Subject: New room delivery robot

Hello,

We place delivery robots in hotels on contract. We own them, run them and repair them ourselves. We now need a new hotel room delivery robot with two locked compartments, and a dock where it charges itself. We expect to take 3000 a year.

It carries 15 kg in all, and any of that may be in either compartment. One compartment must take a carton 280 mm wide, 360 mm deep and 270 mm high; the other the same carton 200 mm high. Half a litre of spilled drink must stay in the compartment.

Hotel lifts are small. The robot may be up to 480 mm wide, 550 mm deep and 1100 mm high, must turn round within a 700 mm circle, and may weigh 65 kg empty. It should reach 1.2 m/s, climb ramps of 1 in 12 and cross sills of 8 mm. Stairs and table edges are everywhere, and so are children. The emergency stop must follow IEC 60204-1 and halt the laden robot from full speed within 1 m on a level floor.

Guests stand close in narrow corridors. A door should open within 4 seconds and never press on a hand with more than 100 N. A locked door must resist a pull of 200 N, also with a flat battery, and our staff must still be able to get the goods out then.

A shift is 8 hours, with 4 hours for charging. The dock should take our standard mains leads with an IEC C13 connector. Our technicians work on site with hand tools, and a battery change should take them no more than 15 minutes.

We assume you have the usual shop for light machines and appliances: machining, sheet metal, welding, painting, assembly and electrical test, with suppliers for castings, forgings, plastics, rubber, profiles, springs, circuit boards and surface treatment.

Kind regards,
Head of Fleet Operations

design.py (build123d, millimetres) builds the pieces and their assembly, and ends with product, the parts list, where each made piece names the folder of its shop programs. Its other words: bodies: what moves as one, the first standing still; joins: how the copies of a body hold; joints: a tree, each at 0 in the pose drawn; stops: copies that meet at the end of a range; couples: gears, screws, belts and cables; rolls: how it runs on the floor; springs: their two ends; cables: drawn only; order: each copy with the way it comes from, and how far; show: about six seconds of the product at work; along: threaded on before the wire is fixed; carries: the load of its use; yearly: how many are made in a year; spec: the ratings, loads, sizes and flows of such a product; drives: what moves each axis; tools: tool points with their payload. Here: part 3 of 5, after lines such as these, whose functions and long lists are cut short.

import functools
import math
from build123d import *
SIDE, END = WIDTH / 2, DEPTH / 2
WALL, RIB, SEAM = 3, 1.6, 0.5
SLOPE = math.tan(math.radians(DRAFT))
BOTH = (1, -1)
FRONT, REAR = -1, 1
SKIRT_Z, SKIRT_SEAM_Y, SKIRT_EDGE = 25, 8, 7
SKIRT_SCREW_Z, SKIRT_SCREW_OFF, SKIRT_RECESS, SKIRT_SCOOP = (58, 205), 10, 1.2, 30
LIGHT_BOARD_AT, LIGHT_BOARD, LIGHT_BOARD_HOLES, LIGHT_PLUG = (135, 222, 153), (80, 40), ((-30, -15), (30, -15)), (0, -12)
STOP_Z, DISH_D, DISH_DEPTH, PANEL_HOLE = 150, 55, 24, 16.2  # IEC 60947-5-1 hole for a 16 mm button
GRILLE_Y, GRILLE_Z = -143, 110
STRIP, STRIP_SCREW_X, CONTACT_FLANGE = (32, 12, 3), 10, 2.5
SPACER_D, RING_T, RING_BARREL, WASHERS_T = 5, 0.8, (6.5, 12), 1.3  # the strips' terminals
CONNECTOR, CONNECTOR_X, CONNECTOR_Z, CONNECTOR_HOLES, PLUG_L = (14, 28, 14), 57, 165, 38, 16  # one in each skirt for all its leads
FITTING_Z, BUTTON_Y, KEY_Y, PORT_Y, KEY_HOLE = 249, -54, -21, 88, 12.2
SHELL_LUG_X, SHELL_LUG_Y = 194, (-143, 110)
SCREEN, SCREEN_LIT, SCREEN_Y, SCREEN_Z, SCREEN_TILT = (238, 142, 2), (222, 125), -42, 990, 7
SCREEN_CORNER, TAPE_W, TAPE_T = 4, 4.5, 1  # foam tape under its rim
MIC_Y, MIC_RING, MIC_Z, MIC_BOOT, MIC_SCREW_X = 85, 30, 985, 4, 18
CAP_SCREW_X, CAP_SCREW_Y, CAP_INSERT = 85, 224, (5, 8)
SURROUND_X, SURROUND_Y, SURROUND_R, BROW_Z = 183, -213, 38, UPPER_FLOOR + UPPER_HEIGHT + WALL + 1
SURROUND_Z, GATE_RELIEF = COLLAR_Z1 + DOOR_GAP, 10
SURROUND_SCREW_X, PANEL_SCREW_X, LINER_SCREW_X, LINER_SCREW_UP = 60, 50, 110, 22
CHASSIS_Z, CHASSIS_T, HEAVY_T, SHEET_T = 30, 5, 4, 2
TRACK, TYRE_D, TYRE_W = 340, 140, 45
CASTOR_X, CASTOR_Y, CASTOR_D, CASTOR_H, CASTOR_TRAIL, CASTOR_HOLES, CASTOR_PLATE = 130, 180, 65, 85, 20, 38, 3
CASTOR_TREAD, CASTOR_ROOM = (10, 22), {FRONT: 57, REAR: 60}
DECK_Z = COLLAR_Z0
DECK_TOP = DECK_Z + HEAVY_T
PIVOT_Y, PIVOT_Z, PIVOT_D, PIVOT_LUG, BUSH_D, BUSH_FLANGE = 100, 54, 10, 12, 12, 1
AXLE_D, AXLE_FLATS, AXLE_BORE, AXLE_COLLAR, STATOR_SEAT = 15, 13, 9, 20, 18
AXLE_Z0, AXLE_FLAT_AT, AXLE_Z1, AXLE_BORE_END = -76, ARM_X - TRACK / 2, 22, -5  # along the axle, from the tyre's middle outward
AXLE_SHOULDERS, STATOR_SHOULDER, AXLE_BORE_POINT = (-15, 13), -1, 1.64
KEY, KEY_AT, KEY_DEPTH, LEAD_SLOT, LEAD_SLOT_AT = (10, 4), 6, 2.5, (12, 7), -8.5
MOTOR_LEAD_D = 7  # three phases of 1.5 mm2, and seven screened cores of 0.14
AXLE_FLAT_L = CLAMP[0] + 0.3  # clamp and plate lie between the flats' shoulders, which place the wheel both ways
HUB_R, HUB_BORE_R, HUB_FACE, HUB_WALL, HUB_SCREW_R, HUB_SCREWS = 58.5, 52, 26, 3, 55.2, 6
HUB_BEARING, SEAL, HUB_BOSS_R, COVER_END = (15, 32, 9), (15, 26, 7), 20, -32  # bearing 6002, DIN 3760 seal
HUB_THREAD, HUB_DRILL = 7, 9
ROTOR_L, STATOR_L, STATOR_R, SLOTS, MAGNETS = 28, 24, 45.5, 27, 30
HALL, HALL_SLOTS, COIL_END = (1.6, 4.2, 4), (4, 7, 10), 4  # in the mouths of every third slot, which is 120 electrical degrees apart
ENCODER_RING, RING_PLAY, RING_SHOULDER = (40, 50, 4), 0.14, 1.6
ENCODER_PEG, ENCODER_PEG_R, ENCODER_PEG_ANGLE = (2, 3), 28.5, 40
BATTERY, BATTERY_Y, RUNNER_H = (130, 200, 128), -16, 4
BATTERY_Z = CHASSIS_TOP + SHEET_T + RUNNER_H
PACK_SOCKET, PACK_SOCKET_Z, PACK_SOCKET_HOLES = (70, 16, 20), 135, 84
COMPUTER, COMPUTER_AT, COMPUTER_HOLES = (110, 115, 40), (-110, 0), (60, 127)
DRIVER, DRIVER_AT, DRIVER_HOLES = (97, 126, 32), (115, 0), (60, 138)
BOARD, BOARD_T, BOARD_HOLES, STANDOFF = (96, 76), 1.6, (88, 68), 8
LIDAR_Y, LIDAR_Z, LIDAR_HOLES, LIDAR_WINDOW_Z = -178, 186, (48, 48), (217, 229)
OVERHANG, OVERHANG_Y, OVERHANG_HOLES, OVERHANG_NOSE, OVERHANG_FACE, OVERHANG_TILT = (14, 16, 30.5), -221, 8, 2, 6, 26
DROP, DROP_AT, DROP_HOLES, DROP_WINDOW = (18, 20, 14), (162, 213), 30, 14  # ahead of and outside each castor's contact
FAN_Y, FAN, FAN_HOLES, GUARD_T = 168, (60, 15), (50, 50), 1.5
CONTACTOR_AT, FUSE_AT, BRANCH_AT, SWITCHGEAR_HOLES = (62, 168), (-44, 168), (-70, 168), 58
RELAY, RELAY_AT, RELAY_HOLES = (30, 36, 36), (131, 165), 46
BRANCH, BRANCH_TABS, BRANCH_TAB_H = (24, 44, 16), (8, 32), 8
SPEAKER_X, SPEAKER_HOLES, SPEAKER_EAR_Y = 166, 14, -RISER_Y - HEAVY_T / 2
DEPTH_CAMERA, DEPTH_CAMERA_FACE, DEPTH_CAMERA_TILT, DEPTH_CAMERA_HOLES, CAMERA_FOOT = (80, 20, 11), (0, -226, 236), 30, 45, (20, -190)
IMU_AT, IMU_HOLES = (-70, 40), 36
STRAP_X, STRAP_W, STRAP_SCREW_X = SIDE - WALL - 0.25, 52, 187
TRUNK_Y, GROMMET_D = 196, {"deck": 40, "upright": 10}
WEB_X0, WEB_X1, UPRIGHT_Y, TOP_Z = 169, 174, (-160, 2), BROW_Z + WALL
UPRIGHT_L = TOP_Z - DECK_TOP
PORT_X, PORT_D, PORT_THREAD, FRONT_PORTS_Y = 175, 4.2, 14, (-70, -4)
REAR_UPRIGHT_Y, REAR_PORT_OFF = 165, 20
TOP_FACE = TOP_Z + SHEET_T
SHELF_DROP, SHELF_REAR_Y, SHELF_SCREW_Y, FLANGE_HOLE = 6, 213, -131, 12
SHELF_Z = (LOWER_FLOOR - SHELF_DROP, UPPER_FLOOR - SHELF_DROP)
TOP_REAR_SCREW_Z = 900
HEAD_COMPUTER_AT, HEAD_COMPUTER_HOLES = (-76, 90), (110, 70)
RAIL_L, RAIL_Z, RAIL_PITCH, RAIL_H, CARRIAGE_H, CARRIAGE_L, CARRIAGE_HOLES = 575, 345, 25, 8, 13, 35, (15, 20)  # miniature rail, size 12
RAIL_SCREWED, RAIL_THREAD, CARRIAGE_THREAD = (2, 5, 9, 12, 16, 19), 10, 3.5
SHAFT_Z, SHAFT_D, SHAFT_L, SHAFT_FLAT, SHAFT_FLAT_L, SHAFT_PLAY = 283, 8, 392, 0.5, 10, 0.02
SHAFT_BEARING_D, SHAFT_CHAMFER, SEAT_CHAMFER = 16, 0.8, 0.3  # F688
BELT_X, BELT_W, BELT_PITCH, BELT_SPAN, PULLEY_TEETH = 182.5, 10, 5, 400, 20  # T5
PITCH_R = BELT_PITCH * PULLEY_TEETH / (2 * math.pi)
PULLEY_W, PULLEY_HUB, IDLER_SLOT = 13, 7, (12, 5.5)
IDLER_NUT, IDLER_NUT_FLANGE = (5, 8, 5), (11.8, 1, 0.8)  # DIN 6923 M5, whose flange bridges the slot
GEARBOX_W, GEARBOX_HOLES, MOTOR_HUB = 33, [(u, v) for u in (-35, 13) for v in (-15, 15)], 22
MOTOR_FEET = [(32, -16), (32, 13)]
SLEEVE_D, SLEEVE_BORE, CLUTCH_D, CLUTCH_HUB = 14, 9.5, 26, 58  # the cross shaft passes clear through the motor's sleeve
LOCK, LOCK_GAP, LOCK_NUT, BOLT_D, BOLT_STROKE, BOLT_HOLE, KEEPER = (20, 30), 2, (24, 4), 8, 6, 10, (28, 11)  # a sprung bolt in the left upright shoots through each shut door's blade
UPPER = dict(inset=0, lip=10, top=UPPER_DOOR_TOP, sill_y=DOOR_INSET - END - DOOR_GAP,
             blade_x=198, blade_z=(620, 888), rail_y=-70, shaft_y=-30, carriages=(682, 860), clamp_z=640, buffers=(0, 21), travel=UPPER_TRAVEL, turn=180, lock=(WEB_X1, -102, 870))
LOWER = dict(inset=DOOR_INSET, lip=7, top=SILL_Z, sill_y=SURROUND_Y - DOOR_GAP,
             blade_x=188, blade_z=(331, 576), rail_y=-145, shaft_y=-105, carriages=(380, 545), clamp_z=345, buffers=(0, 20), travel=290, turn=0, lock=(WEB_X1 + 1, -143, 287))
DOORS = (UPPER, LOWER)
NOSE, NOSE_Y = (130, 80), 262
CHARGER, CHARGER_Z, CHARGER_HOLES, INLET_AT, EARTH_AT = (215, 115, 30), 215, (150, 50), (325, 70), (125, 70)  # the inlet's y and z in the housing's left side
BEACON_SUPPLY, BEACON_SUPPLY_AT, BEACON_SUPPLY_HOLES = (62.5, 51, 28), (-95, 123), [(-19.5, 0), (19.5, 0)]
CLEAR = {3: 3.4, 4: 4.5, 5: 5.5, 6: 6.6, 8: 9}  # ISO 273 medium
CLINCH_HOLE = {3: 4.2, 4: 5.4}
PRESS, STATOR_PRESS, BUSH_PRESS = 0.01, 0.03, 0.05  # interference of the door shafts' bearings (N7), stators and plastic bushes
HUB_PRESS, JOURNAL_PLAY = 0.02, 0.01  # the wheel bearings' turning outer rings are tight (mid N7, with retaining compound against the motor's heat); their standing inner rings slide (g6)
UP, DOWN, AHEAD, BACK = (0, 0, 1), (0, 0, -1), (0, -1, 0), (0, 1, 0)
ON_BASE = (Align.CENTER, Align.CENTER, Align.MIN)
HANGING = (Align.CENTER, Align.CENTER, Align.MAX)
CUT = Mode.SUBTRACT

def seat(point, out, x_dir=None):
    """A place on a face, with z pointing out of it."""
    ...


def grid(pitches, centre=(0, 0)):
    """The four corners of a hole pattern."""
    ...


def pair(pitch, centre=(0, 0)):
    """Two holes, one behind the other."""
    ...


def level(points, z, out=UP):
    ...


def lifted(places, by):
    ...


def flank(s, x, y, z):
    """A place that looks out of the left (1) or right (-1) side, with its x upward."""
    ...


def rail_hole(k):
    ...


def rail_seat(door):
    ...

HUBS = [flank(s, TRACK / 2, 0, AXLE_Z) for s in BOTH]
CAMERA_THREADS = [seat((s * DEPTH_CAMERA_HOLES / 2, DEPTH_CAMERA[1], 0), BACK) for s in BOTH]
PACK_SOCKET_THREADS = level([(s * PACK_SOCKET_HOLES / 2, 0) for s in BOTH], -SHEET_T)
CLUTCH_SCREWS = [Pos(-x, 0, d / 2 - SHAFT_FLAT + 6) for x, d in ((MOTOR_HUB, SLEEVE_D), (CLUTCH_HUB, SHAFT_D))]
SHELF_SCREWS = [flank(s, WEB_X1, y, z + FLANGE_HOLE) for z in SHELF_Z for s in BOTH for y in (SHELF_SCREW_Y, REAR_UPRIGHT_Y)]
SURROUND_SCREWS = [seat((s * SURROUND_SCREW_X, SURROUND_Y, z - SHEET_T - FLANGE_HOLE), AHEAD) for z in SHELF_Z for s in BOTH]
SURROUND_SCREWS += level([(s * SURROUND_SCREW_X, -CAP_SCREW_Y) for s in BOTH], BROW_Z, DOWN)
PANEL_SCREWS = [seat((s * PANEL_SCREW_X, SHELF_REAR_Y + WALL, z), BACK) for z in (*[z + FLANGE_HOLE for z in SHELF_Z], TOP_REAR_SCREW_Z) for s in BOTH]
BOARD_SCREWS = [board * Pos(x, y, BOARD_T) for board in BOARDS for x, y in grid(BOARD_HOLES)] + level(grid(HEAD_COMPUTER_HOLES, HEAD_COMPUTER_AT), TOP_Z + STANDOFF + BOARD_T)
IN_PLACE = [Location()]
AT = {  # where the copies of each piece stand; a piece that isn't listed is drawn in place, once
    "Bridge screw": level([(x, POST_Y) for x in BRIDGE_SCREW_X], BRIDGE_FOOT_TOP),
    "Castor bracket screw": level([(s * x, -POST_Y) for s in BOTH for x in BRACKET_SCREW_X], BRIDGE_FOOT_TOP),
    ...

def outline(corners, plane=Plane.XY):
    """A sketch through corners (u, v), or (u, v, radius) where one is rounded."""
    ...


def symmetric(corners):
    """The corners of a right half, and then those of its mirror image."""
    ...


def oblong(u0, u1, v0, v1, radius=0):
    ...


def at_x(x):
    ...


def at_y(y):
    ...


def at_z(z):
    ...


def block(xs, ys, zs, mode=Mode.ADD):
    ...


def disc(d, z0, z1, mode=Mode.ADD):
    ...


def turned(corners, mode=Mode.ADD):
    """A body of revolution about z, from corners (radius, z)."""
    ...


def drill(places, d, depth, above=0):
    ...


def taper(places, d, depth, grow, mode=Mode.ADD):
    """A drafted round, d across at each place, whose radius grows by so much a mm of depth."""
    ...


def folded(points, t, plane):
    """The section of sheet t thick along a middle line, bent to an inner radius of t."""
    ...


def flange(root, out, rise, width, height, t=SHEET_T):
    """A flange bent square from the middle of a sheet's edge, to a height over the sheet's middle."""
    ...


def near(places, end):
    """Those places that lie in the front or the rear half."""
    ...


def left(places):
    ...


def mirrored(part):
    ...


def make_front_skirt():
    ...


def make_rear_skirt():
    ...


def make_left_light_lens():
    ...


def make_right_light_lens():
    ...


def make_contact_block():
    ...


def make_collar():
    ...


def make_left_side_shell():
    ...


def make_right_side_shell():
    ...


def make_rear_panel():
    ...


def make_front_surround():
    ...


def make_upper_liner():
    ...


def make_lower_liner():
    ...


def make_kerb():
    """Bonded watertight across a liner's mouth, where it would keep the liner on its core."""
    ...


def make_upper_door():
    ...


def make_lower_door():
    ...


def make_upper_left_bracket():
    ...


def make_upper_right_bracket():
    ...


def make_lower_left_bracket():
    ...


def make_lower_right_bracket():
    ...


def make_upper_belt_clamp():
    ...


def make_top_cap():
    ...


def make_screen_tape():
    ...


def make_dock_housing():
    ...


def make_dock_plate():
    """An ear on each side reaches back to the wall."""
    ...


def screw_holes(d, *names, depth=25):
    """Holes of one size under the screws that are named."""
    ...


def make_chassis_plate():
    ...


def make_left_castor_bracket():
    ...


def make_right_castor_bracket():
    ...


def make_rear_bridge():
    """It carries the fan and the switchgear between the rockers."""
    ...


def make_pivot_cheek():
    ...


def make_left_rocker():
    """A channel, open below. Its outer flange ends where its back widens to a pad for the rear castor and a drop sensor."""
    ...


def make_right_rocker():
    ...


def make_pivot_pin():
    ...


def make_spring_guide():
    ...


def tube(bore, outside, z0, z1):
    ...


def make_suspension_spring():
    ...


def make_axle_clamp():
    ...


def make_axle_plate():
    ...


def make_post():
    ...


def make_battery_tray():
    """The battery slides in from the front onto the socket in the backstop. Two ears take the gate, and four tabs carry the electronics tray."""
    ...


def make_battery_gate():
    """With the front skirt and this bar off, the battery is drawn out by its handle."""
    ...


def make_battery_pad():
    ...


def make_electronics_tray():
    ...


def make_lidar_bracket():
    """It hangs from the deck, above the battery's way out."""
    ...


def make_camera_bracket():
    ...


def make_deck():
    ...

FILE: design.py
def make_skirt_strap():
    x, z = STRAP_X - HEAVY_T / 2, DECK_Z - HEAVY_T / 2
    to_own = Pos(0, -SKIRT_SEAM_Y, 0)
    with BuildPart() as strap:
        extrude(folded([(STRAP_SCREW_X - 7, z), (x, z), (x, SKIRT_SCREW_Z[0] - 10)], HEAVY_T, at_y(0)), STRAP_W / 2, both=True)
        drill([to_own * place for place in left(AT["Skirt screw"])], 4, 8)
        drill([to_own * place for place in left(AT["Strap screw"])], CLEAR[4], HEAVY_T)
    return strap.part


# ---------------------------------------------------------------- hub motor: z along the axle, outward; x up
def make_wheel_axle():
    r, collar, stator = (AXLE_D - JOURNAL_PLAY) / 2, AXLE_COLLAR / 2, (STATOR_SEAT + STATOR_PRESS) / 2
    inner, outer = AXLE_SHOULDERS
    with BuildPart() as axle:
        turned([(0, AXLE_Z0), (r - 0.8, AXLE_Z0), (r, AXLE_Z0 + 0.8), (r, inner), (collar, inner), (collar, STATOR_SHOULDER), (stator, STATOR_SHOULDER),
                (stator, outer - 0.5), (stator - 0.5, outer), (r, outer), (r, AXLE_Z1 - 0.8), (r - 0.8, AXLE_Z1), (0, AXLE_Z1)])
        turned([(0, AXLE_Z0), (AXLE_BORE / 2, AXLE_Z0), (AXLE_BORE / 2, AXLE_BORE_END), (0, AXLE_BORE_END + AXLE_BORE_POINT)], CUT)
        for s in BOTH:
            block((s * AXLE_FLATS / 2, s * AXLE_D), (-r, r), [AXLE_FLAT_AT + j * AXLE_FLAT_L / 2 for j in BOTH], CUT)
        for size, z, floor in ((KEY, KEY_AT, STATOR_SEAT / 2 - KEY_DEPTH), (LEAD_SLOT, LEAD_SLOT_AT, 0)):
            with BuildSketch(at_x(floor)):
                with Locations((0, z)):
                    SlotOverall(*size, rotation=90)
            extrude(amount=collar, mode=CUT)
    return axle.part


def make_stator_key():
    with BuildPart() as key:
        with BuildSketch(at_x(STATOR_SEAT / 2 - KEY_DEPTH)):
            with Locations((0, KEY_AT)):
                SlotOverall(*KEY, rotation=90)
        extrude(amount=KEY[1])
    return key.part


def hub_radius(z):
    return HUB_R - (z + TYRE_W / 2) * SLOPE


def hub_shell_section(stock=0):
    """Half the shell's section; with stock, as it is cast."""
    rim, floor, lean = -TYRE_W / 2 - stock, HUB_FACE - HUB_WALL, 2 * stock
    bore, bearing, boss = HUB_BORE_R - stock, (HUB_BEARING[1] - HUB_PRESS) / 2 - stock, AXLE_SHOULDERS[1]
    return [(0, HUB_FACE), (hub_radius(HUB_FACE), HUB_FACE, 3), (hub_radius(rim), rim), (bore + 0.5, rim), (bore, rim + 0.5), (bore - lean, ROTOR_L / 2 - stock),
            (HUB_BORE_R - 2, ROTOR_L / 2 - stock), (HUB_BORE_R - 2.5, floor, 1.5), (HUB_BOSS_R + 0.5, floor, 1.5), (HUB_BOSS_R, boss), (bearing + 0.5, boss), (bearing, boss + 0.5),
            (bearing - stock, AXLE_Z1 + 0.2 - stock, 2 * stock), (13, AXLE_Z1 + 0.2 - stock), (12.5, floor + 0.5), (0, floor + 0.5)]


def hub_screws():
    return [HUBS[0].inverse() * place for place in AT["Hub screw"][:HUB_SCREWS]]


def make_hub_shell():
    with BuildPart() as shell:
        turned(hub_shell_section())
        drill(hub_screws(), 3, HUB_WALL + HUB_THREAD)
        drill(hub_screws(), 2.5, HUB_WALL + HUB_DRILL)
    return shell.part


def hub_cover_section(stock=0):
    """Half the cover's section; with stock, as it is cast."""
    face, back, top = -TYRE_W / 2, -TYRE_W / 2 - HUB_WALL, AXLE_SHOULDERS[0]
    spigot, bearing, seal, floor = HUB_BORE_R - 0.02 + stock, (HUB_BEARING[1] - HUB_PRESS) / 2 - stock, SEAL[1] / 2 - stock, top - HUB_BEARING[2] + stock
    ring, shoulder = (ENCODER_RING[0] - RING_PLAY) / 2 + stock, top - ENCODER_RING[2] + stock
    ring_seat = [(HUB_BOSS_R + RING_SHOULDER + 0.2, face, 1.5), (HUB_BOSS_R + RING_SHOULDER, shoulder), (ring + stock / 2, shoulder, stock), (ring, top - 0.5), (ring - 0.5, top)]
    return [(seal - stock, COVER_END), (HUB_BOSS_R - 3, COVER_END), (HUB_BOSS_R - 2, back, 1.5), (HUB_R - 0.2, back), (HUB_R, face + stock), (spigot + stock / 2, face + stock, stock), (spigot, face + 2.5),
            (spigot - 0.5, face + 3), (HUB_BORE_R - 3, face + 3), (HUB_BORE_R - 3.5, face, 1), *ring_seat, (bearing + 0.5, top), (bearing, top - 0.5),
            (bearing - stock, floor, 2 * stock), (seal, floor)]


def make_hub_cover():
    with BuildPart() as cover:
        turned(hub_cover_section())
        drill(hub_screws(), CLEAR[3], HUB_WALL)
    return cover.part


def make_tyre():
    r, half = TYRE_D / 2, TYRE_W / 2
    with BuildPart() as tyre:
        turned([(hub_radius(-half) + 0.03, -half), (r, -half, 7), (r, -1.5), (r - 1.5, -1), (r - 1.5, 1), (r, 1.5), (r, half, 7), (hub_radius(half) + 0.03, half)])
    return tyre.part


def hall_places():
    return [Rot(0, 0, 360 / SLOTS * (k + 0.5)) * Pos(STATOR_R - HALL[0] / 2, 0, -STATOR_L / 2) for k in HALL_SLOTS]


def encoder_pegs():
    return [Rot(0, 0, j * ENCODER_PEG_ANGLE) * seat((ENCODER_PEG_R, 0, -STATOR_L / 2), DOWN) for j in BOTH]


def make_hub_motor_stator():
    with BuildPart() as stator:
        with BuildSketch():
            Circle(STATOR_R)
            Circle(STATOR_R - 2.5, mode=CUT)
            with PolarLocations(STATOR_R, SLOTS, start_angle=180 / SLOTS):
                Rectangle(8, 2, mode=CUT)
            with PolarLocations(37, SLOTS):
                Rectangle(14, 3.6)
            Circle(31)
            Circle(26, mode=CUT)
        extrude(amount=STATOR_L / 2, both=True)
        disc(53, 3, 7)  # spider
        disc(28, STATOR_SHOULDER, 11)
        disc(AXLE_COLLAR, 11, AXLE_SHOULDERS[1] - 0.1)  # reaches the outer bearing's inner ring
        with PolarLocations(20, 3, start_angle=60):
            Hole(4.5)
        Hole(STATOR_SEAT / 2)
        block((0, STATOR_SEAT / 2 + 1.8), (-KEY[1] / 2, KEY[1] / 2), (-20, 20), CUT)
        with Locations(*hall_places()):
            Box(*HALL, align=ON_BASE, mode=CUT)
        drill(encoder_pegs(), ENCODER_PEG[0] + 0.05, ENCODER_PEG[1] + 1)
    return stator.part


def make_hub_motor_winding():
    with BuildPart() as coil:
        Box(10.5, 6.8, STATOR_L + 2 * COIL_END)
        Box(10.5, 3.6, STATOR_L, mode=CUT)
    with BuildPart() as winding:
        turned(oblong(31.3, 34, -STATOR_L / 2 - 5, -STATOR_L / 2 - 3))  # the links between coils
        with PolarLocations(37.2, SLOTS):
            add(coil.part)
    return winding.part


def make_hub_motor_hall_board():
    """A curved board on the coils' ends. Its three sensors stand in the stator's notches and read the rotor's own magnets across the air gap."""
    first, last = (360 / SLOTS * k for k in (HALL_SLOTS[0], HALL_SLOTS[-1] + 1))
    z = -STATOR_L / 2 - COIL_END
    with BuildPart() as board:
        revolve(Rot(0, 0, first) * outline(oblong(36, STATOR_R, z - BOARD_T, z), Plane.XZ), Axis.Z, last - first)
        with Locations(*hall_places()):
            Box(HALL[0] - 0.1, HALL[1] - 0.1, HALL[2], align=ON_BASE)
            with GridLocations(0, 1.27, 1, 3):  # legs
                Box(0.4, 0.4, COIL_END, align=HANGING)
    return board.part


def make_hub_motor_rotor():
    with BuildPart() as rotor:
        with BuildSketch():
            Circle(HUB_BORE_R - 0.02)
            Circle(STATOR_R + 0.6, mode=CUT)
            with PolarLocations(STATOR_R + 1, MAGNETS):
                Rectangle(4.4, 1.2, mode=CUT)
        extrude(amount=ROTOR_L / 2, both=True)
    return rotor.part


def make_wheel_encoder_board():
    """It only counts the ring's poles, so the ring may lie at any angle."""
    with BuildPart() as board:
        turned(oblong(19, 30.5, -STATOR_L / 2 - BOARD_T, -STATOR_L / 2))
        split(bisect_by=at_x(8))
        with Locations(*encoder_pegs()):
            Cylinder(ENCODER_PEG[0] / 2, ENCODER_PEG[1], align=HANGING)
    return board.part


def make_wheel_encoder_ring():
    bore, outside, width = ENCODER_RING
    with BuildPart() as ring:
        add(tube(bore, outside, AXLE_SHOULDERS[0] - width, AXLE_SHOULDERS[0]))
        chamfer(ring.edges().filter_by(GeomType.CIRCLE), 0.3)
    return ring.part


def make_hub_seal():
    bore, outside, width = SEAL[0] / 2 - 0.1, SEAL[1] / 2, SEAL[2]
    with BuildPart() as seal:
        turned([(bore + 0.8, 0), (outside, 0), (outside, width), (outside - 1.5, width), (outside - 1.5, 1.5), (bore + 2, 1.5), (bore + 1.5, 5.5), (bore, 5.5), (bore, 4.5)])
    return seal.part


# ---------------------------------------------------------------- cabinet frame
def upright_section():
    """The left front upright's: a web with a seat for each rail, and two screw ports."""
    y0, y1 = UPRIGHT_Y
    low, high = LOWER["rail_y"], UPPER["rail_y"]
    return [(WEB_X0, y0), (WEB_X1, y0), (WEB_X1, low - 8), (rail_seat(LOWER), low - 7), (rail_seat(LOWER), low + 7), (WEB_X1, low + 8),
            (WEB_X1, high - 8), (WEB_X1 + 2, high - 6), (rail_seat(UPPER), high - 6), (rail_seat(UPPER), high + 6), (WEB_X1 + 2, high + 6), (WEB_X1, high + 8),
            (WEB_X1, y1 - 12), (PORT_X + 6, y1 - 12), (PORT_X + 6, y1), (WEB_X0, y1)]


def front_upright(sensors):
    ports = [(PORT_X, y) for y in FRONT_PORTS_Y]
    with BuildPart() as upright:
        extrude(outline(upright_section(), at_z(DECK_TOP)), UPRIGHT_L)
        drill(level(ports, TOP_Z), PORT_D, UPRIGHT_L)
        drill(level(ports, TOP_Z) + level(ports, DECK_TOP, DOWN), 5, PORT_THREAD)
        for door in DOORS:
            holes = [flank(1, rail_seat(door), door["rail_y"], rail_hole(k)) for k in RAIL_SCREWED + door["buffers"]]
            drill(holes, 2.5, 20)
            drill(holes, 3, RAIL_THREAD)
            drill([flank(1, WEB_X1, door["shaft_y"], SHAFT_Z)], SHAFT_BEARING_D - PRESS, 10)
            taper([flank(1, WEB_X1, door["shaft_y"], SHAFT_Z)], SHAFT_BEARING_D + 2 * SEAT_CHAMFER, 1, -1, CUT)
            with BuildSketch(Plane(flank(1, WEB_X1, door["shaft_y"], SHAFT_Z + BELT_SPAN))):  # the idler slides here to tighten the belt
                SlotOverall(*IDLER_SLOT)
            extrude(amount=-10, mode=CUT)
        drill(near(left(SHELF_SCREWS), FRONT), CLEAR[4] + 0.5, 10)
        if sensors:
            drill(lifted(AT["End sensor"], WEB_X1 - WEB_X0), 6, 10)
            drill(AT["Door lock nut"], LOCK[0], 10)
        else:  # ways for the leads of the collar's switches
            drill([flank(1, WEB_X1, y, FITTING_Z) for y in (BUTTON_Y, KEY_Y)], GROMMET_D["upright"], 10)
    return upright.part


def make_left_upright():
    return front_upright(sensors=True)


def make_right_upright():
    return mirrored(front_upright(sensors=False))


def rear_upright_section():
    x0, x1 = WEB_X0 - PORT_X, WEB_X1 - PORT_X
    half = [(x0, REAR_PORT_OFF + 6), (6, REAR_PORT_OFF + 6), (6, REAR_PORT_OFF - 6), (x1, REAR_PORT_OFF - 6)]
    return half + [(x, -y) for x, y in half[::-1]]


def make_rear_upright():
    ports = pair(2 * REAR_PORT_OFF)
    with BuildPart() as upright:
        extrude(outline(rear_upright_section()), UPRIGHT_L)
        drill(level(ports, UPRIGHT_L), PORT_D, UPRIGHT_L)
        drill(level(ports, UPRIGHT_L) + level(ports, 0, DOWN), 5, PORT_THREAD)
        drill([flank(1, WEB_X1 - PORT_X, 0, z + FLANGE_HOLE - DECK_TOP) for z in SHELF_Z], CLEAR[4] + 0.5, 10)
    return upright.part


def make_shelf():
    """Its top is z = 0."""
    x, y0, y1, mid = WEB_X0 - 2 * SHEET_T, SURROUND_Y + WALL + 2 * SHEET_T, SHELF_REAR_Y - 2 * SHEET_T, -SHEET_T / 2
    to_own = Pos(0, 0, -SHELF_Z[0])
    with BuildPart() as shelf:
        extrude(outline(symmetric([(x - SHEET_T, y0 + SHEET_T, 20), (x - SHEET_T, y1 - SHEET_T, 10)])), -SHEET_T)
        flange((0, y0, mid), AHEAD, DOWN, 260, FLANGE_HOLE + 9)
        flange((0, y1, mid), BACK, UP, 260, SHELF_DROP + LINER_SCREW_UP + 9)
        for s in BOTH:
            for y in (SHELF_SCREW_Y, REAR_UPRIGHT_Y):
                flange((s * x, y, mid), (s, 0, 0), UP, 30, FLANGE_HOLE + 9)
        drill([to_own * place for place in SHELF_SCREWS[:4] + SURROUND_SCREWS[:2] + PANEL_SCREWS[:2]], CLINCH_HOLE[4], 8)
        drill([to_own * place for place in AT["Liner screw"][:4]], CLEAR[3] + 0.4, SHEET_T)
        drill([Pos(place.position.X, place.position.Y) for place in AT["Output set screw"] + AT["Motor bracket screw"]], 10, SHEET_T)  # for the key, over the door motors
    return shelf.part


def make_top_plate():
    y1, mid, end = SHELF_REAR_Y - 2 * SHEET_T, TOP_Z + SHEET_T / 2, CAP_SCREW_Y + 8
    x, tab = SHELL_LUG_X + 8, PANEL_SCREW_X + 15
    half = [(WEB_X0, -end, 30), (WEB_X0, UPRIGHT_Y[0] + 2, 3), (x, UPRIGHT_Y[0] + 2, 3), (x, end, 62), (tab + 4, end, 3), (tab + 4, y1 - SHEET_T)]
    with BuildPart() as plate:
        extrude(outline(symmetric(half), at_z(TOP_Z)), SHEET_T)
        flange((0, y1, mid), BACK, DOWN, 2 * tab, mid - TOP_REAR_SCREW_Z + 9)
        screw_holes(CLEAR[5], "Top plate screw")
        drill(BOARD_SCREWS[12:], CLINCH_HOLE[3], STANDOFF + BOARD_T)
        drill(SURROUND_SCREWS[4:] + PANEL_SCREWS[4:] + AT["Shell screw"], CLINCH_HOLE[4], 6)
        screw_holes(CLEAR[4] + 0.5, "Cap screw")
        drill([Pos(0, SURROUND_Y + WALL / 2, TOP_FACE)], GATE_RELIEF, SHEET_T)  # over the surround's gate mark
    return plate.part

def make_motor_bracket():
    """About the cross shaft, which lies along x."""
    x, z = (GEARBOX_W + SHEET_T) / 2, DECK_TOP - SHAFT_Z + SHEET_T / 2
    with BuildPart() as bracket:
        extrude(folded([(MOTOR_FEET[0][0] + 8, z), (x, z), (x, 20)], SHEET_T, at_y(21)), 64)
        drill([flank(1, x + 2, y, z) for y, z in GEARBOX_HOLES], CLEAR[4], 4)
        drill([flank(1, x + 2, 0, 0)], SLEEVE_D + 4, 4)
        drill(level(MOTOR_FEET, z + 2), CLEAR[4] + 0.5, 4)
    return bracket.part


def shaft_flats():
    """Where along the cross shaft the set screws bear."""
    return [(SHAFT_FLAT_L - SHAFT_L) / 2, -CLUTCH_HUB, (SHAFT_L - SHAFT_FLAT_L) / 2]


def make_cross_shaft():
    with BuildPart() as shaft:
        Cylinder((SHAFT_D - SHAFT_PLAY) / 2, SHAFT_L, rotation=(0, 90, 0))
        chamfer(shaft.edges().filter_by(GeomType.CIRCLE), SHAFT_CHAMFER)
        with Locations(*[(x, 0, SHAFT_D / 2 - SHAFT_FLAT) for x in shaft_flats()]):
            Box(SHAFT_FLAT_L, SHAFT_D, 1, align=ON_BASE, mode=CUT)
    return shaft.part


def circuit_board(size, holes):
    with BuildPart() as board:
        with BuildSketch():
            Rectangle(*size)
            with Locations(*holes):
                Circle(1.6, mode=CUT)
        extrude(amount=BOARD_T)
    return board.part


def make_power_board():
    return circuit_board(BOARD, grid(BOARD_HOLES))


def make_controller_board():
    return circuit_board(BOARD, grid(BOARD_HOLES))


def make_door_board():
    return circuit_board(BOARD, grid(BOARD_HOLES))


def make_light_board():
    return circuit_board(LIGHT_BOARD, LIGHT_BOARD_HOLES)


# ---------------------------------------------------------------- bought: running gear and door drives
def make_castor_plate():
    with BuildPart() as plate:
        extrude(outline(oblong(-25, 25, -25, 25, 5)), -CASTOR_PLATE)
        turned([(0, -CASTOR_PLATE), (18, -CASTOR_PLATE), (18, -8), (4, -8), (4, -15.2), (7, -15.2), (7, -17), (0, -17)])  # upper race and king pin
        drill(level(grid((CASTOR_HOLES, CASTOR_HOLES)), 0), CLEAR[5], CASTOR_PLATE)
    return plate.part


def make_castor_fork():
    """The body between the twin treads."""
    z = CASTOR_D / 2 - CASTOR_H
    with BuildPart() as fork:
        extrude(outline([(-16, -12), (16, -12), (CASTOR_TRAIL + 14, z - 10, 9), (CASTOR_TRAIL - 8, z - 10, 9)], Plane.YZ), CASTOR_TREAD[0] - 0.2, both=True)
        disc(38, -12, -8.1)
        disc(8.2, -15, 0, CUT)
        disc(15, -18, -15, CUT)
        drill([flank(1, CASTOR_TREAD[0], CASTOR_TRAIL, z)], 8.1, 2 * CASTOR_TREAD[0])
    return fork.part


def make_castor_wheel():
    inner, outer = CASTOR_TREAD
    half = [(0, outer - 1), (10, outer - 1), (10, outer - 4), (24, outer - 4), (25, outer), (CASTOR_D / 2, outer, 4), (CASTOR_D / 2, inner, 4), (4, inner)]
    with BuildPart() as tread:
        turned(half + [(c[0], -c[1], *c[2:]) for c in half[::-1]])
    with BuildPart() as wheel:
        with Locations(flank(1, 0, CASTOR_TRAIL, CASTOR_D / 2 - CASTOR_H)):
            add(tread.part)
    return wheel.part


def make_pivot_bush():
    with BuildPart() as bush:
        disc(BUSH_D + BUSH_PRESS, -6, 0)
        disc(18, 0, BUSH_FLANGE)
        Hole(PIVOT_D / 2 + 0.02)
    return bush.part


def make_pivot_clip():
    with BuildPart() as clip:
        add(tube(8, 16, 0, 1))
        extrude(outline([(0, -3.3), (0, 3.3), (-9, 3.8), (-9, -3.8)]), 1, mode=CUT)
    return clip.part


def rail_section(play):
    return outline(symmetric([(6 + play, 0), (6 + play, 3.6), (5 + play, 4.6), (5 + play, 5.4), (6 + play, 6.4), (6 + play, RAIL_H + play)]), Plane.YZ)


def make_door_rail():
    with BuildPart() as rail:
        extrude(rail_section(0), RAIL_L / 2, both=True)
        with Locations((0, 0, RAIL_H)):
            with GridLocations(RAIL_PITCH, 1, RAIL_L // RAIL_PITCH, 1):
                CounterBoreHole(1.75, 3, 4.5)
    return rail.part


def make_door_carriage():
    with BuildPart() as carriage:
        block((-11, 11), (-13.5, 13.5), (3, CARRIAGE_H))
        block((-CARRIAGE_L / 2, CARRIAGE_L / 2), (-13, 13), (3, CARRIAGE_H - 0.5))
        extrude(rail_section(0.05), CARRIAGE_L, both=True, mode=CUT)
        drill(level(grid(CARRIAGE_HOLES), CARRIAGE_H), 3, CARRIAGE_THREAD)
    return carriage.part


def make_end_buffer():
    with BuildPart() as buffer:
        disc(10, 0, 3)
        disc(3, -RAIL_H - 5, 0)
    return buffer.part


def make_door_motor():
    with BuildPart() as motor:
        extrude(outline(oblong(-40, 18, -20, 20, 4), Plane.YZ), GEARBOX_W / 2, both=True)
        with Locations(seat((0, -40, 0), AHEAD)):
            disc(31.5, 0, 52)
            disc(28, 52, 60)  # encoder
        drill([flank(1, GEARBOX_W / 2, 0, 0)], SLEEVE_D + 0.1, GEARBOX_W)
        drill([flank(1, GEARBOX_W / 2, y, z) for y, z in GEARBOX_HOLES], 4, 7)
    return motor.part


def make_door_motor_output():
    with BuildPart() as output:
        with Locations(flank(1, 0, 0, 0)):
            disc(SLEEVE_D, -MOTOR_HUB - 5, GEARBOX_W / 2 + 1)
            for s in BOTH:
                disc(SLEEVE_D + 2, s * (GEARBOX_W / 2 + 0.2), s * (GEARBOX_W / 2 + 1.2))
            disc(SLEEVE_BORE, -GEARBOX_W, GEARBOX_W, CUT)
        block((-MOTOR_HUB - 5, -MOTOR_HUB + 3), (-5, 5), (SLEEVE_D / 2 - SHAFT_FLAT, SLEEVE_D), CUT)
    return output.part


def make_door_clutch():
    # its Oldham half takes up 0.75 of offset between motor and shaft; it slips only under a hand, so it is drawn in one
    face, end, r, bore = GEARBOX_W / 2 + 1.2, CLUTCH_HUB + 6, CLUTCH_D / 2, SHAFT_D / 2 + 0.02
    outside = [(r, face), (r, 29), (r - 1, 29), (r - 1, 34), (r, 34), (r, end - 12), (9.5, end - 12), (9.5, end)]
    inside = [(bore + 1, end), (bore, end - 1), (bore, 36), (SLEEVE_D / 2 + 0.02, 33), (SLEEVE_D / 2 + 0.02, face + 0.5), (SLEEVE_D / 2 + 0.5, face)]
    with BuildPart() as clutch:
        revolve(outline([(-x, radius) for radius, x in outside + inside]), Axis.X)
        drill(CLUTCH_SCREWS, 4, 7, 1)
    return clutch.part


def make_door_lock():
    with BuildPart() as barrel:
        disc(LOCK[0], -LOCK[1], 0)
        chamfer(barrel.edges().filter_by(GeomType.CIRCLE), 0.6)
        disc(BOLT_D + 0.1, -10, 0, CUT)
        disc(BOLT_D + 3.1, -14 - BOLT_STROKE, -10, CUT)
        drill(level(pair(14), 0), 2, 2)  # for a pin spanner
    return barrel.part


def make_door_lock_bolt():
    with BuildPart() as bolt:
        disc(BOLT_D, -10, BOLT_STROKE)
        chamfer(bolt.edges().sort_by(Axis.Z)[-1], 0.8)
        disc(BOLT_D + 3, -14, -10)
    return bolt.part


def make_shaft_bearing_outer():
    with BuildPart() as ring:
        disc(SHAFT_BEARING_D, -4, 0)
        disc(18, 0, 1)
        Hole(5.35)
    return ring.part


def toothed_wheel():
    tip = PITCH_R - 0.5
    with BuildPart() as wheel:
        with BuildSketch():
            Circle(tip)
            with PolarLocations(tip, PULLEY_TEETH, start_angle=180 / PULLEY_TEETH):
                Polygon((0.3, 1.7), (-1.9, 0.9), (-1.9, -0.9), (0.3, -1.7), align=None, mode=CUT)
        extrude(amount=PULLEY_W / 2 - 1, both=True)
        for s in BOTH:
            disc(36, s * (PULLEY_W / 2 - 1), s * PULLEY_W / 2)
    return wheel.part


def make_drive_pulley():
    with BuildPart() as pulley:
        add(toothed_wheel())
        disc(20, PULLEY_W / 2, PULLEY_W / 2 + PULLEY_HUB)
        disc(10.4, WEB_X1 + 1 - BELT_X, 0)  # bears on the bearing's inner ring
        Hole(SHAFT_D / 2 + 0.02)
        drill([flank(1, 10, 0, (PULLEY_W + PULLEY_HUB) / 2)], 4, 10)
    return pulley.part


def make_idler_pulley():
    with BuildPart() as pulley:
        add(toothed_wheel())
        Hole(4.55)
    return pulley.part


def make_idler_sleeve():
    with BuildPart() as sleeve:
        disc(12, WEB_X1 - BELT_X, -PULLEY_W / 2 - 0.1)
        disc(9, -PULLEY_W / 2 - 0.1, PULLEY_W / 2 + 0.1)
        disc(11, PULLEY_W / 2 + 0.1, PULLEY_W / 2 + 0.5)
        Hole(2.55)
    return sleeve.part


def belt_point(along, out):
    """The point so far along the belt's pitch line and so far outside it."""
    half, turn = divmod(along, BELT_SPAN + math.pi * PITCH_R)
    angle = max(turn - BELT_SPAN, 0) / PITCH_R
    x, y = min(turn, BELT_SPAN) + (PITCH_R + out) * math.sin(angle), (PITCH_R + out) * math.cos(angle)
    return (BELT_SPAN - x, -y) if half else (x, y)


def make_door_belt():
    tooth = ((-1.32, -0.5), (-0.89, -1.7), (0.89, -1.7), (1.32, -0.5))
    teeth = 2 * BELT_SPAN // BELT_PITCH + PULLEY_TEETH
    inside = outline([belt_point((k + 0.5) * BELT_PITCH + u, out) for k in range(teeth) for u, out in tooth])
    with BuildPart() as belt:
        with BuildSketch():
            with Locations((BELT_SPAN / 2, 0)):
                SlotCenterToCenter(BELT_SPAN, 2 * PITCH_R + 1)
            add(inside, mode=CUT)
        extrude(amount=BELT_W / 2, both=True)
    return belt.part


# ---------------------------------------------------------------- bought: electrics
def make_battery():
    front, z = -BATTERY[1] / 2, PACK_SOCKET_Z - BATTERY_Z
    w, h = (size / 2 + 0.3 for size in PACK_SOCKET[:2])
    with BuildPart() as battery:
        Box(*BATTERY, align=ON_BASE)
        fillet(battery.edges().filter_by(Axis.Z), 6)
        for s in BOTH:  # runners
            block((s * 45, s * 57), (front, -front), (-RUNNER_H, 0))
        extrude(outline(symmetric([(48, front - 30, 12), (48, front), (42, front), (42, front - 24, 6)]), at_z(z)), 14)  # handle
        block((-w, w), (-front, -front - 7), (z - h, z + h), CUT)  # sunk plug
    return battery.part


def make_battery_socket():
    with BuildPart() as connector:
        Box(*PACK_SOCKET)
        chamfer(connector.edges().group_by(Axis.Z)[-1], 2)
        block([s * (PACK_SOCKET_HOLES / 2 + 5) for s in BOTH], [s * PACK_SOCKET[1] / 2 for s in BOTH], (-SHEET_T - 7, -SHEET_T))
        drill(PACK_SOCKET_THREADS, 3, 7)
    return connector.part


def make_skirt_socket():
    w, h = CONNECTOR[0] / 2, CONNECTOR_HOLES / 2 + 5
    with BuildPart() as connector:
        extrude(outline(oblong(-w, w, -h, h, 3)), CONTACT_FLANGE)
        Box(*CONNECTOR, align=ON_BASE)
        extrude(plug_section(0.1), -8, mode=CUT)
        drill(level(pair(CONNECTOR_HOLES), CONTACT_FLANGE), CLEAR[3], CONTACT_FLANGE)
    return connector.part


def plug_section(play):
    """The nose of a skirt's plug, keyed by a cut corner."""
    w, h = (size / 2 - 1.5 + play for size in CONNECTOR[:2])
    return outline([(-w, -h), (w, -h), (w, h - 3), (w - 3, h), (-w, h)], at_z(CONNECTOR[2]))


def make_skirt_plug():
    with BuildPart() as connector:
        extrude(plug_section(0), -7.5)
        with Locations((0, 0, CONNECTOR[2])):
            Box(*CONNECTOR[:2], PLUG_L, align=ON_BASE)
    return connector.part


def module(size, holes, hole_d, fins=0):
    """A boxed unit on a foot plate 3 thick that reaches out to its screws."""
    reach = max(y for _, y in holes) + 5
    with BuildPart() as unit:
        extrude(outline(oblong(-size[0] / 2, size[0] / 2, -reach, reach, 3)), 3)
        extrude(outline(oblong(-size[0] / 2, size[0] / 2, -size[1] / 2, size[1] / 2, 2)), size[2])
        if fins:
            with Locations((0, 0, size[2])):
                with GridLocations(size[0] / (fins + 1), 0, fins, 1):
                    Box(size[0] / fins / 2, size[1], 6, align=HANGING, mode=CUT)
        drill(level(holes, 3), hole_d, 3)
    return unit.part


def socketed(size, holes, sockets):
    """A finned unit with a row of sockets in each end."""
    with BuildPart() as unit:
        add(module(size, grid(holes), CLEAR[4], fins=10))
        with Locations(*[(x, end * size[1] / 2, 16) for x in sockets for end in BOTH]):
            Box(13, 4, 10)
    return unit.part


def make_navigation_computer():
    return socketed(COMPUTER, COMPUTER_HOLES, (-24, -8, 8, 24))


def make_wheel_driver():
    return socketed(DRIVER, DRIVER_HOLES, (-32, -16, 0, 16))


def switchgear(size):
    with BuildPart() as unit:
        add(module(size, pair(SWITCHGEAR_HOLES), CLEAR[4]))
        with Locations(*pair(24)):  # terminal studs
            disc(6, size[2], size[2] + 8)
    return unit.part


def make_contactor():
    return switchgear((40, 44, 46))


def make_main_fuse():
    return switchgear((24, 44, 22))


def make_brake_relay():
    return module(RELAY, pair(RELAY_HOLES), CLEAR[4])


def make_branch_fuses():
    with BuildPart() as unit:
        add(module(BRANCH, pair(SWITCHGEAR_HOLES), CLEAR[4]))
        with Locations((0, 0, BRANCH[2])):
            with GridLocations(*BRANCH_TABS, 3, 2):
                Box(4.8, 0.8, BRANCH_TAB_H, align=ON_BASE)
            with GridLocations(BRANCH_TABS[0], 0, 3, 1):  # the fuses
                Box(3.8, 11, 6, align=ON_BASE)
    return unit.part


def make_fan():
    with BuildPart() as fan:
        extrude(outline(oblong(-FAN[0] / 2, FAN[0] / 2, -FAN[0] / 2, FAN[0] / 2, 4)), FAN[1])
        Hole(FAN[0] / 2 - 1.5)
        disc(24, 0, FAN[1] - 1)
        with PolarLocations(20, 4):
            Box(19, 3, 2, align=ON_BASE)
        with Locations((0, 0, 8.5)):
            with PolarLocations(19, 7):
                Box(16, 13, 1, rotation=(40, 0, 0))
        drill(level(grid(FAN_HOLES), FAN[1]), CLEAR[4], FAN[1])
    return fan.part


def make_finger_guard():
    with BuildPart() as guard:
        with BuildSketch():
            for radius in (28, 21, 14, 7):
                Circle(radius)
                Circle(radius - GUARD_T, mode=CUT)
            for turn in (45, -45):
                Rectangle(math.hypot(*FAN_HOLES), GUARD_T, rotation=turn)
            with Locations(*grid(FAN_HOLES)):
                Circle(4)
                Circle(CLEAR[4] / 2, mode=CUT)
        extrude(amount=GUARD_T)
    return guard.part


def make_speaker():
    ear = SPEAKER_EAR_Y - GRILLE_Y
    with BuildPart() as speaker:
        block((-6, 22), (ear - 3, ear), (-13, 13))
        block((10, 37), (-21, 21), (-21, 21))
        taper([flank(1, 37, 0, 0)], 36, 6, -2, CUT)
        drill([seat((x, ear, z), BACK) for x, z in pair(SPEAKER_HOLES)], CLEAR[4], 3)
    return speaker.part


def make_lidar():
    with BuildPart() as lidar:
        extrude(outline(oblong(-30, 30, -30, 30, 6)), 22)
        turned([(0, 22), (25, 22), (24, DECK_Z - LIDAR_Z - 2, 2), (0, DECK_Z - LIDAR_Z - 2)])
        turned(oblong(23.5, 26, *[z - LIDAR_Z for z in LIDAR_WINDOW_Z]), CUT)  # the window for both beams
        drill(level(grid(LIDAR_HOLES), 0, DOWN), 3, 7)
    return lidar.part


def make_depth_camera():
    w, d, h = DEPTH_CAMERA
    with BuildPart() as camera:
        extrude(outline(oblong(-w / 2, w / 2, -h / 2, h / 2, 3), at_y(0)), d, dir=BACK)
        drill([seat((x, 0, 0), AHEAD) for x in (-28, 0, 28)], 7, 1)
        drill(CAMERA_THREADS, 3, 7)
    return camera.part


def make_overhang_sensor():
    """It stands under the lidar's window and looks up through the slit for table edges and shelves."""
    w, d, h = OVERHANG
    nose, up = -d / 2 - OVERHANG_NOSE, Vector(UP).rotate(Axis.X, -OVERHANG_TILT) * OVERHANG_FACE
    with BuildPart() as sensor:
        extrude(outline([(-d / 2, 0), (d / 2, 0), (d / 2, h), (nose + up.Y, h), (nose, h - up.Z), (nose, h - 9), (-d / 2, h - 11)], Plane.YZ), w / 2, both=True)
        drill([seat(Vector(s * 2, nose, h - up.Z) + up / 2, up.cross(Vector(-1, 0, 0))) for s in BOTH], 2, 0.2)  # lenses
        drill(level(pair(OVERHANG_HOLES), 0, DOWN), 3, 7)
    return sensor.part


def make_drop_sensor():
    return module(DROP, pair(DROP_HOLES), CLEAR[3])


def make_inertial_sensor():
    return module((30, 26, 12), pair(IMU_HOLES), CLEAR[3])


def plug_in(d, nose, back):
    """A round sensor whose flange lies behind a wall, with its nose through it."""
    with BuildPart() as sensor:
        disc(d, -nose, back)
        disc(d + 3, 0, 2)
    return sensor.part


def make_end_sensor():
    with BuildPart() as sensor:
        disc(6, 0, 18)
        with BuildSketch():
            RegularPolygon(4, 6, major_radius=False)
        extrude(amount=-4)
    return sensor.part


def panel_unit(d, bezel, depth):
    with BuildPart() as unit:
        disc(d, -10, 0)
        disc(d - 2, -depth, -10)
        turned([(0, 0), (bezel / 2, 0), (bezel / 2, 0.8), (bezel / 2 - 1, 1.5), (bezel / 2 - 2.5, 1.5), (bezel / 2 - 2.5, 1), (0, 1)])
    return unit.part


def make_key_switch():
    with BuildPart() as switch:
        add(panel_unit(12, 15, 20))
        block((-0.6, 0.6), (-3, 3), (-4, 2), CUT)
    return switch.part


def make_service_port():
    with BuildPart() as port:
        add(panel_unit(16, 18, 22))
        with BuildSketch():
            SlotOverall(34, 19)
        extrude(amount=1.5)
    return port.part


def make_emergency_stop_button():
    with BuildPart() as button:
        disc(20, 0, 5)
        disc(16, -11, 0)
        disc(14.5, -30, -11)
        disc(10, 5, 14)
    return button.part


def make_emergency_stop_head():
    with BuildPart() as head:
        turned([(5.05, 9), (10, 9), (15, 15), (15, DISH_DEPTH - 2, 3), (6, DISH_DEPTH - 0.5), (0, DISH_DEPTH - 0.5), (0, 18), (5.05, 18)])
    return head.part


def make_touchscreen():
    with BuildPart() as screen:
        with BuildSketch():
            RectangleRounded(*SCREEN[:2], SCREEN_CORNER)
        extrude(amount=-SCREEN[2])
        Box(SCREEN_LIT[0] + 5, SCREEN_LIT[1] + 5, 9, align=HANGING)
    return screen.part


def make_screen_computer():
    with BuildPart() as computer:
        add(circuit_board([size + 10 for size in HEAD_COMPUTER_HOLES], grid(HEAD_COMPUTER_HOLES)))
        block((-22, 22), (-20, 20), (BOARD_T, 6))
        with GridLocations(6, 0, 8, 1):  # heat sink
            block((-1, 1), (-20, 20), (6, 16))
        with Locations(*[(x, end * 34) for x in (-30, -10, 10, 30) for end in BOTH]):  # sockets
            block((-7, 7), (-6, 6), (BOARD_T, 10))
    return computer.part


def make_microphone_array():
    with BuildPart() as array:
        disc(2 * MIC_RING + 10, -BOARD_T, 0)
        with PolarLocations(MIC_RING, 6, start_angle=30):
            disc(6, 0, MIC_BOOT)
        drill(level([(s * MIC_SCREW_X, 0) for s in BOTH], 0), CLEAR[3], BOARD_T)
    return array.part


def grommet(hole, t):
    r, lip = hole / 2, max(hole / 20, 0.8)
    with BuildPart() as ring:
        turned([(r - 2, 2, 1), (r + lip, 2, 1), (r + lip, 0), (r, 0), (r, -t), (r + lip, -t), (r + lip, -t - 2, 1), (r - 2, -t - 2, 1)])
    return ring.part


def make_axle_grommet():
    with BuildPart() as bush:
        disc(AXLE_BORE + 0.2, -6, 0)
        disc(AXLE_BORE + 3, 0, 1)
        Hole(MOTOR_LEAD_D / 2 + 0.1)
    return bush.part


def make_dock_charger():
    with BuildPart() as charger:
        Box(*CHARGER, align=ON_BASE)
        drill(level(grid(CHARGER_HOLES), 0, DOWN), 4, 7)
    return charger.part


def make_dock_beacon_supply():
    with BuildPart() as supply:
        Box(*BEACON_SUPPLY, align=ON_BASE)
        drill(level(BEACON_SUPPLY_HOLES, 0, DOWN), 3, 5)
    return supply.part


def make_dock_cord():
    # a straight IEC 60320 C13 connector, with the start of its cord
    with BuildPart() as cord:
        extrude(outline(oblong(-11.8, 11.8, -7.8, 7.8, 2), at_z(3)), -16.5)
        extrude(outline(oblong(-14, 14, -10, 10, 4), at_z(3)), 27)
        disc(11, 30, 45)
        disc(7, 45, 50)
    return cord.part


def make_dock_inlet():
    with BuildPart() as inlet:
        extrude(outline(oblong(-15.5, 15.5, -12, 12, 2)), 3)
        extrude(outline(oblong(-13.6, 13.6, -9.8, 9.8, 1.5)), -22)
        extrude(outline(symmetric([(14.2, -WALL - 0.1), (13.5, -8)]), at_y(0)), 3, both=True)  # catches
        extrude(outline(oblong(-12, 12, -8, 8, 2), at_z(3)), -17, mode=CUT)
    return inlet.part


def make_dock_contact():
    with BuildPart() as contact:
        disc(12, -22, 0)
        disc(16, 0, 3)
        disc(8, 3, NOSE_Y - END)
    return contact.part


# ---------------------------------------------------------------- bought: fasteners
def socket(across, top, depth):
    with BuildSketch(at_z(top)) as hexagon:
        RegularPolygon(across / 2, 6, major_radius=False)
    extrude(hexagon.sketch, -depth, mode=CUT)


@functools.cache
def button_screw(d, length):
    """ISO 7380."""
    with BuildPart() as screw:
        turned([(0, -length), (d / 2, -length), (d / 2, 0), (0.95 * d, 0), (0.95 * d, 0.1 * d), (0.75 * d, 0.36 * d), (0.42 * d, 0.55 * d), (0, 0.55 * d)])
        socket({3: 2, 4: 2.5, 5: 3, 6: 4}[d], 0.55 * d, 0.35 * d)
    return screw.part


@functools.cache
def cap_screw(d, length):
    """ISO 4762."""
    head, key = {3: (5.5, 2.5), 5: (8.5, 4), 6: (10, 5), 8: (13, 6)}[d]
    with BuildPart() as screw:
        disc(d, -length, 0)
        disc(head, 0, d)
        socket(key, d, 0.55 * d)
    return screw.part


@functools.cache
def tapping_screw(length):
    """2.9 pan head, for plastics."""
    with BuildPart() as screw:
        turned([(0, -length), (0.3, -length), (1.45, 2.3 - length), (1.45, 0), (2.75, 0), (2.75, 1.4), (1.8, 2.4), (0, 2.4)])
        block((-1.4, 1.4), (-0.3, 0.3), (1.1, 2.4), CUT)
        block((-0.3, 0.3), (-1.4, 1.4), (1.1, 2.4), CUT)
    return screw.part


def set_screw(d, length):
    """ISO 4026."""
    with BuildPart() as screw:
        disc(d, -length, 0)
        socket(d / 2, 0, d / 2)
    return screw.part


def nut(d, across, height):
    with BuildPart() as hexagon:
        with BuildSketch():
            RegularPolygon(across / 2, 6, major_radius=False)
            Circle(d / 2, mode=CUT)
        extrude(amount=height)
    return hexagon.part


def make_idler_nut():
    d, across, _ = IDLER_NUT
    flange, edge, rise = IDLER_NUT_FLANGE
    with BuildPart() as flange_nut:
        add(nut(*IDLER_NUT))
        turned([(d / 2, 0), (flange / 2, 0), (flange / 2, edge), (across / 2, edge + rise), (d / 2, edge + rise)])
    return flange_nut.part


def make_terminal_screw():
    with BuildPart() as screw:
        add(button_screw(3, 8))
        disc(6.2, 0.5 - WASHERS_T, 0)  # spring washer, pressed flat
        disc(7, -WASHERS_T, 0.5 - WASHERS_T)
    return screw.part


def make_preload_screw():
    with BuildPart() as screw:
        add(nut(8, 13, 5.3))
        disc(8, -130, 5.3)
    return screw.part


def clinch_nut(d):
    outside, height = {3: (6.3, 1.5), 4: (7.9, 2)}[d]
    with BuildPart() as clinch:
        disc(outside, 0, height)
        disc(CLINCH_HOLE[d], -0.9, 0)
        Hole(d / 2)
    return clinch.part


def rubber_foot(d, height):
    with BuildPart() as foot:
        disc(d, -height, 0)
    return foot.part


def make_ring_terminal():
    offset, length = RING_BARREL
    with BuildPart() as terminal:
        disc(8, 0, RING_T)
        block((0, offset), (-1.8, 1.8), (0, RING_T))
        Hole(1.6)
        with Locations((offset, 0)):
            disc(4.4, 0, length)
    return terminal.part


def make_door_magnet():
    with BuildPart() as magnet:
        disc(5, 0, 2)
    return magnet.part


def make_antenna():
    with BuildPart() as antenna:
        Box(50, 14, 1, align=ON_BASE)
    return antenna.part


# ---------------------------------------------------------------- assembly
def placed(name, shape):
    return [place * shape for place in AT.get(name, IN_PLACE)]


if __name__ == "__main__":
    assembly = Compound(children=[
        *placed("Chassis plate", make_chassis_plate()),  # Chassis plate
        *placed("Rear bridge", make_rear_bridge()),  # Rear bridge
        *placed("Deck", make_deck()),  # Deck
        *placed("Pivot cheek", make_pivot_cheek()),  # Pivot cheek
        *placed("Left rocker", make_left_rocker()),  # Left rocker
        *placed("Right rocker", make_right_rocker()),  # Right rocker
        *placed("Axle plate", make_axle_plate()),  # Axle plate
        *placed("Battery tray", make_battery_tray()),  # Battery tray
        *placed("Battery gate", make_battery_gate()),  # Battery gate
        *placed("Electronics tray", make_electronics_tray()),  # Electronics tray
        *placed("Lidar bracket", make_lidar_bracket()),  # Lidar bracket
        *placed("Camera bracket", make_camera_bracket()),  # Camera bracket
        *placed("Left castor bracket", make_left_castor_bracket()),  # Left castor bracket
        *placed("Right castor bracket", make_right_castor_bracket()),  # Right castor bracket
        *placed("Skirt strap", make_skirt_strap()),  # Skirt strap
        *placed("Motor bracket", make_motor_bracket()),  # Motor bracket
        *placed("Dock plate", make_dock_plate()),  # Dock plate
        *placed("Pivot pin", make_pivot_pin()),  # Pivot pin
        *placed("Post", make_post()),  # Post
        *placed("Spring guide", make_spring_guide()),  # Spring guide
        *placed("Axle clamp", make_axle_clamp()),  # Axle clamp
        *placed("Suspension spring", make_suspension_spring()),  # Suspension spring
        *placed("Wheel axle", make_wheel_axle()),  # Wheel axle
        *placed("Cross shaft", make_cross_shaft()),  # Cross shaft
        *placed("Hub shell", make_hub_shell()),  # Hub shell
        *placed("Hub cover", make_hub_cover()),  # Hub cover
        *placed("Tyre", make_tyre()),  # Tyre
        *placed("Battery pad", make_battery_pad()),  # Battery pad
        *placed("Screen tape", make_screen_tape()),  # Screen tape
        *placed("Left upright", make_left_upright()),  # Left upright
        *placed("Right upright", make_right_upright()),  # Right upright
        *placed("Rear upright", make_rear_upright()),  # Rear upright
        *placed("Shelf", make_shelf()),  # Shelf
        *placed("Top plate", make_top_plate()),  # Top plate
        *placed("Upper left bracket", make_upper_left_bracket()),  # Upper left bracket
        *placed("Upper right bracket", make_upper_right_bracket()),  # Upper right bracket
        *placed("Lower left bracket", make_lower_left_bracket()),  # Lower left bracket
        *placed("Lower right bracket", make_lower_right_bracket()),  # Lower right bracket
        *placed("Front skirt", make_front_skirt()),  # Front skirt
        *placed("Rear skirt", make_rear_skirt()),  # Rear skirt
        *placed("Collar", make_collar()),  # Collar
        *placed("Left side shell", make_left_side_shell()),  # Left side shell
        *placed("Right side shell", make_right_side_shell()),  # Right side shell
        *placed("Rear panel", make_rear_panel()),  # Rear panel
        *placed("Front surround", make_front_surround()),  # Front surround
        *placed("Upper liner", make_upper_liner()),  # Upper liner
        *placed("Lower liner", make_lower_liner()),  # Lower liner
        *placed("Kerb", make_kerb()),  # Kerb
        *placed("Upper door", make_upper_door()),  # Upper door
        *placed("Lower door", make_lower_door()),  # Lower door
        *placed("Top cap", make_top_cap()),  # Top cap
        *placed("Dock housing", make_dock_housing()),  # Dock housing
        *placed("Contact block", make_contact_block()),  # Contact block
        *placed("Left light lens", make_left_light_lens()),  # Left light lens
        *placed("Right light lens", make_right_light_lens()),  # Right light lens
        *placed("Upper belt clamp", make_upper_belt_clamp()),  # Upper belt clamp
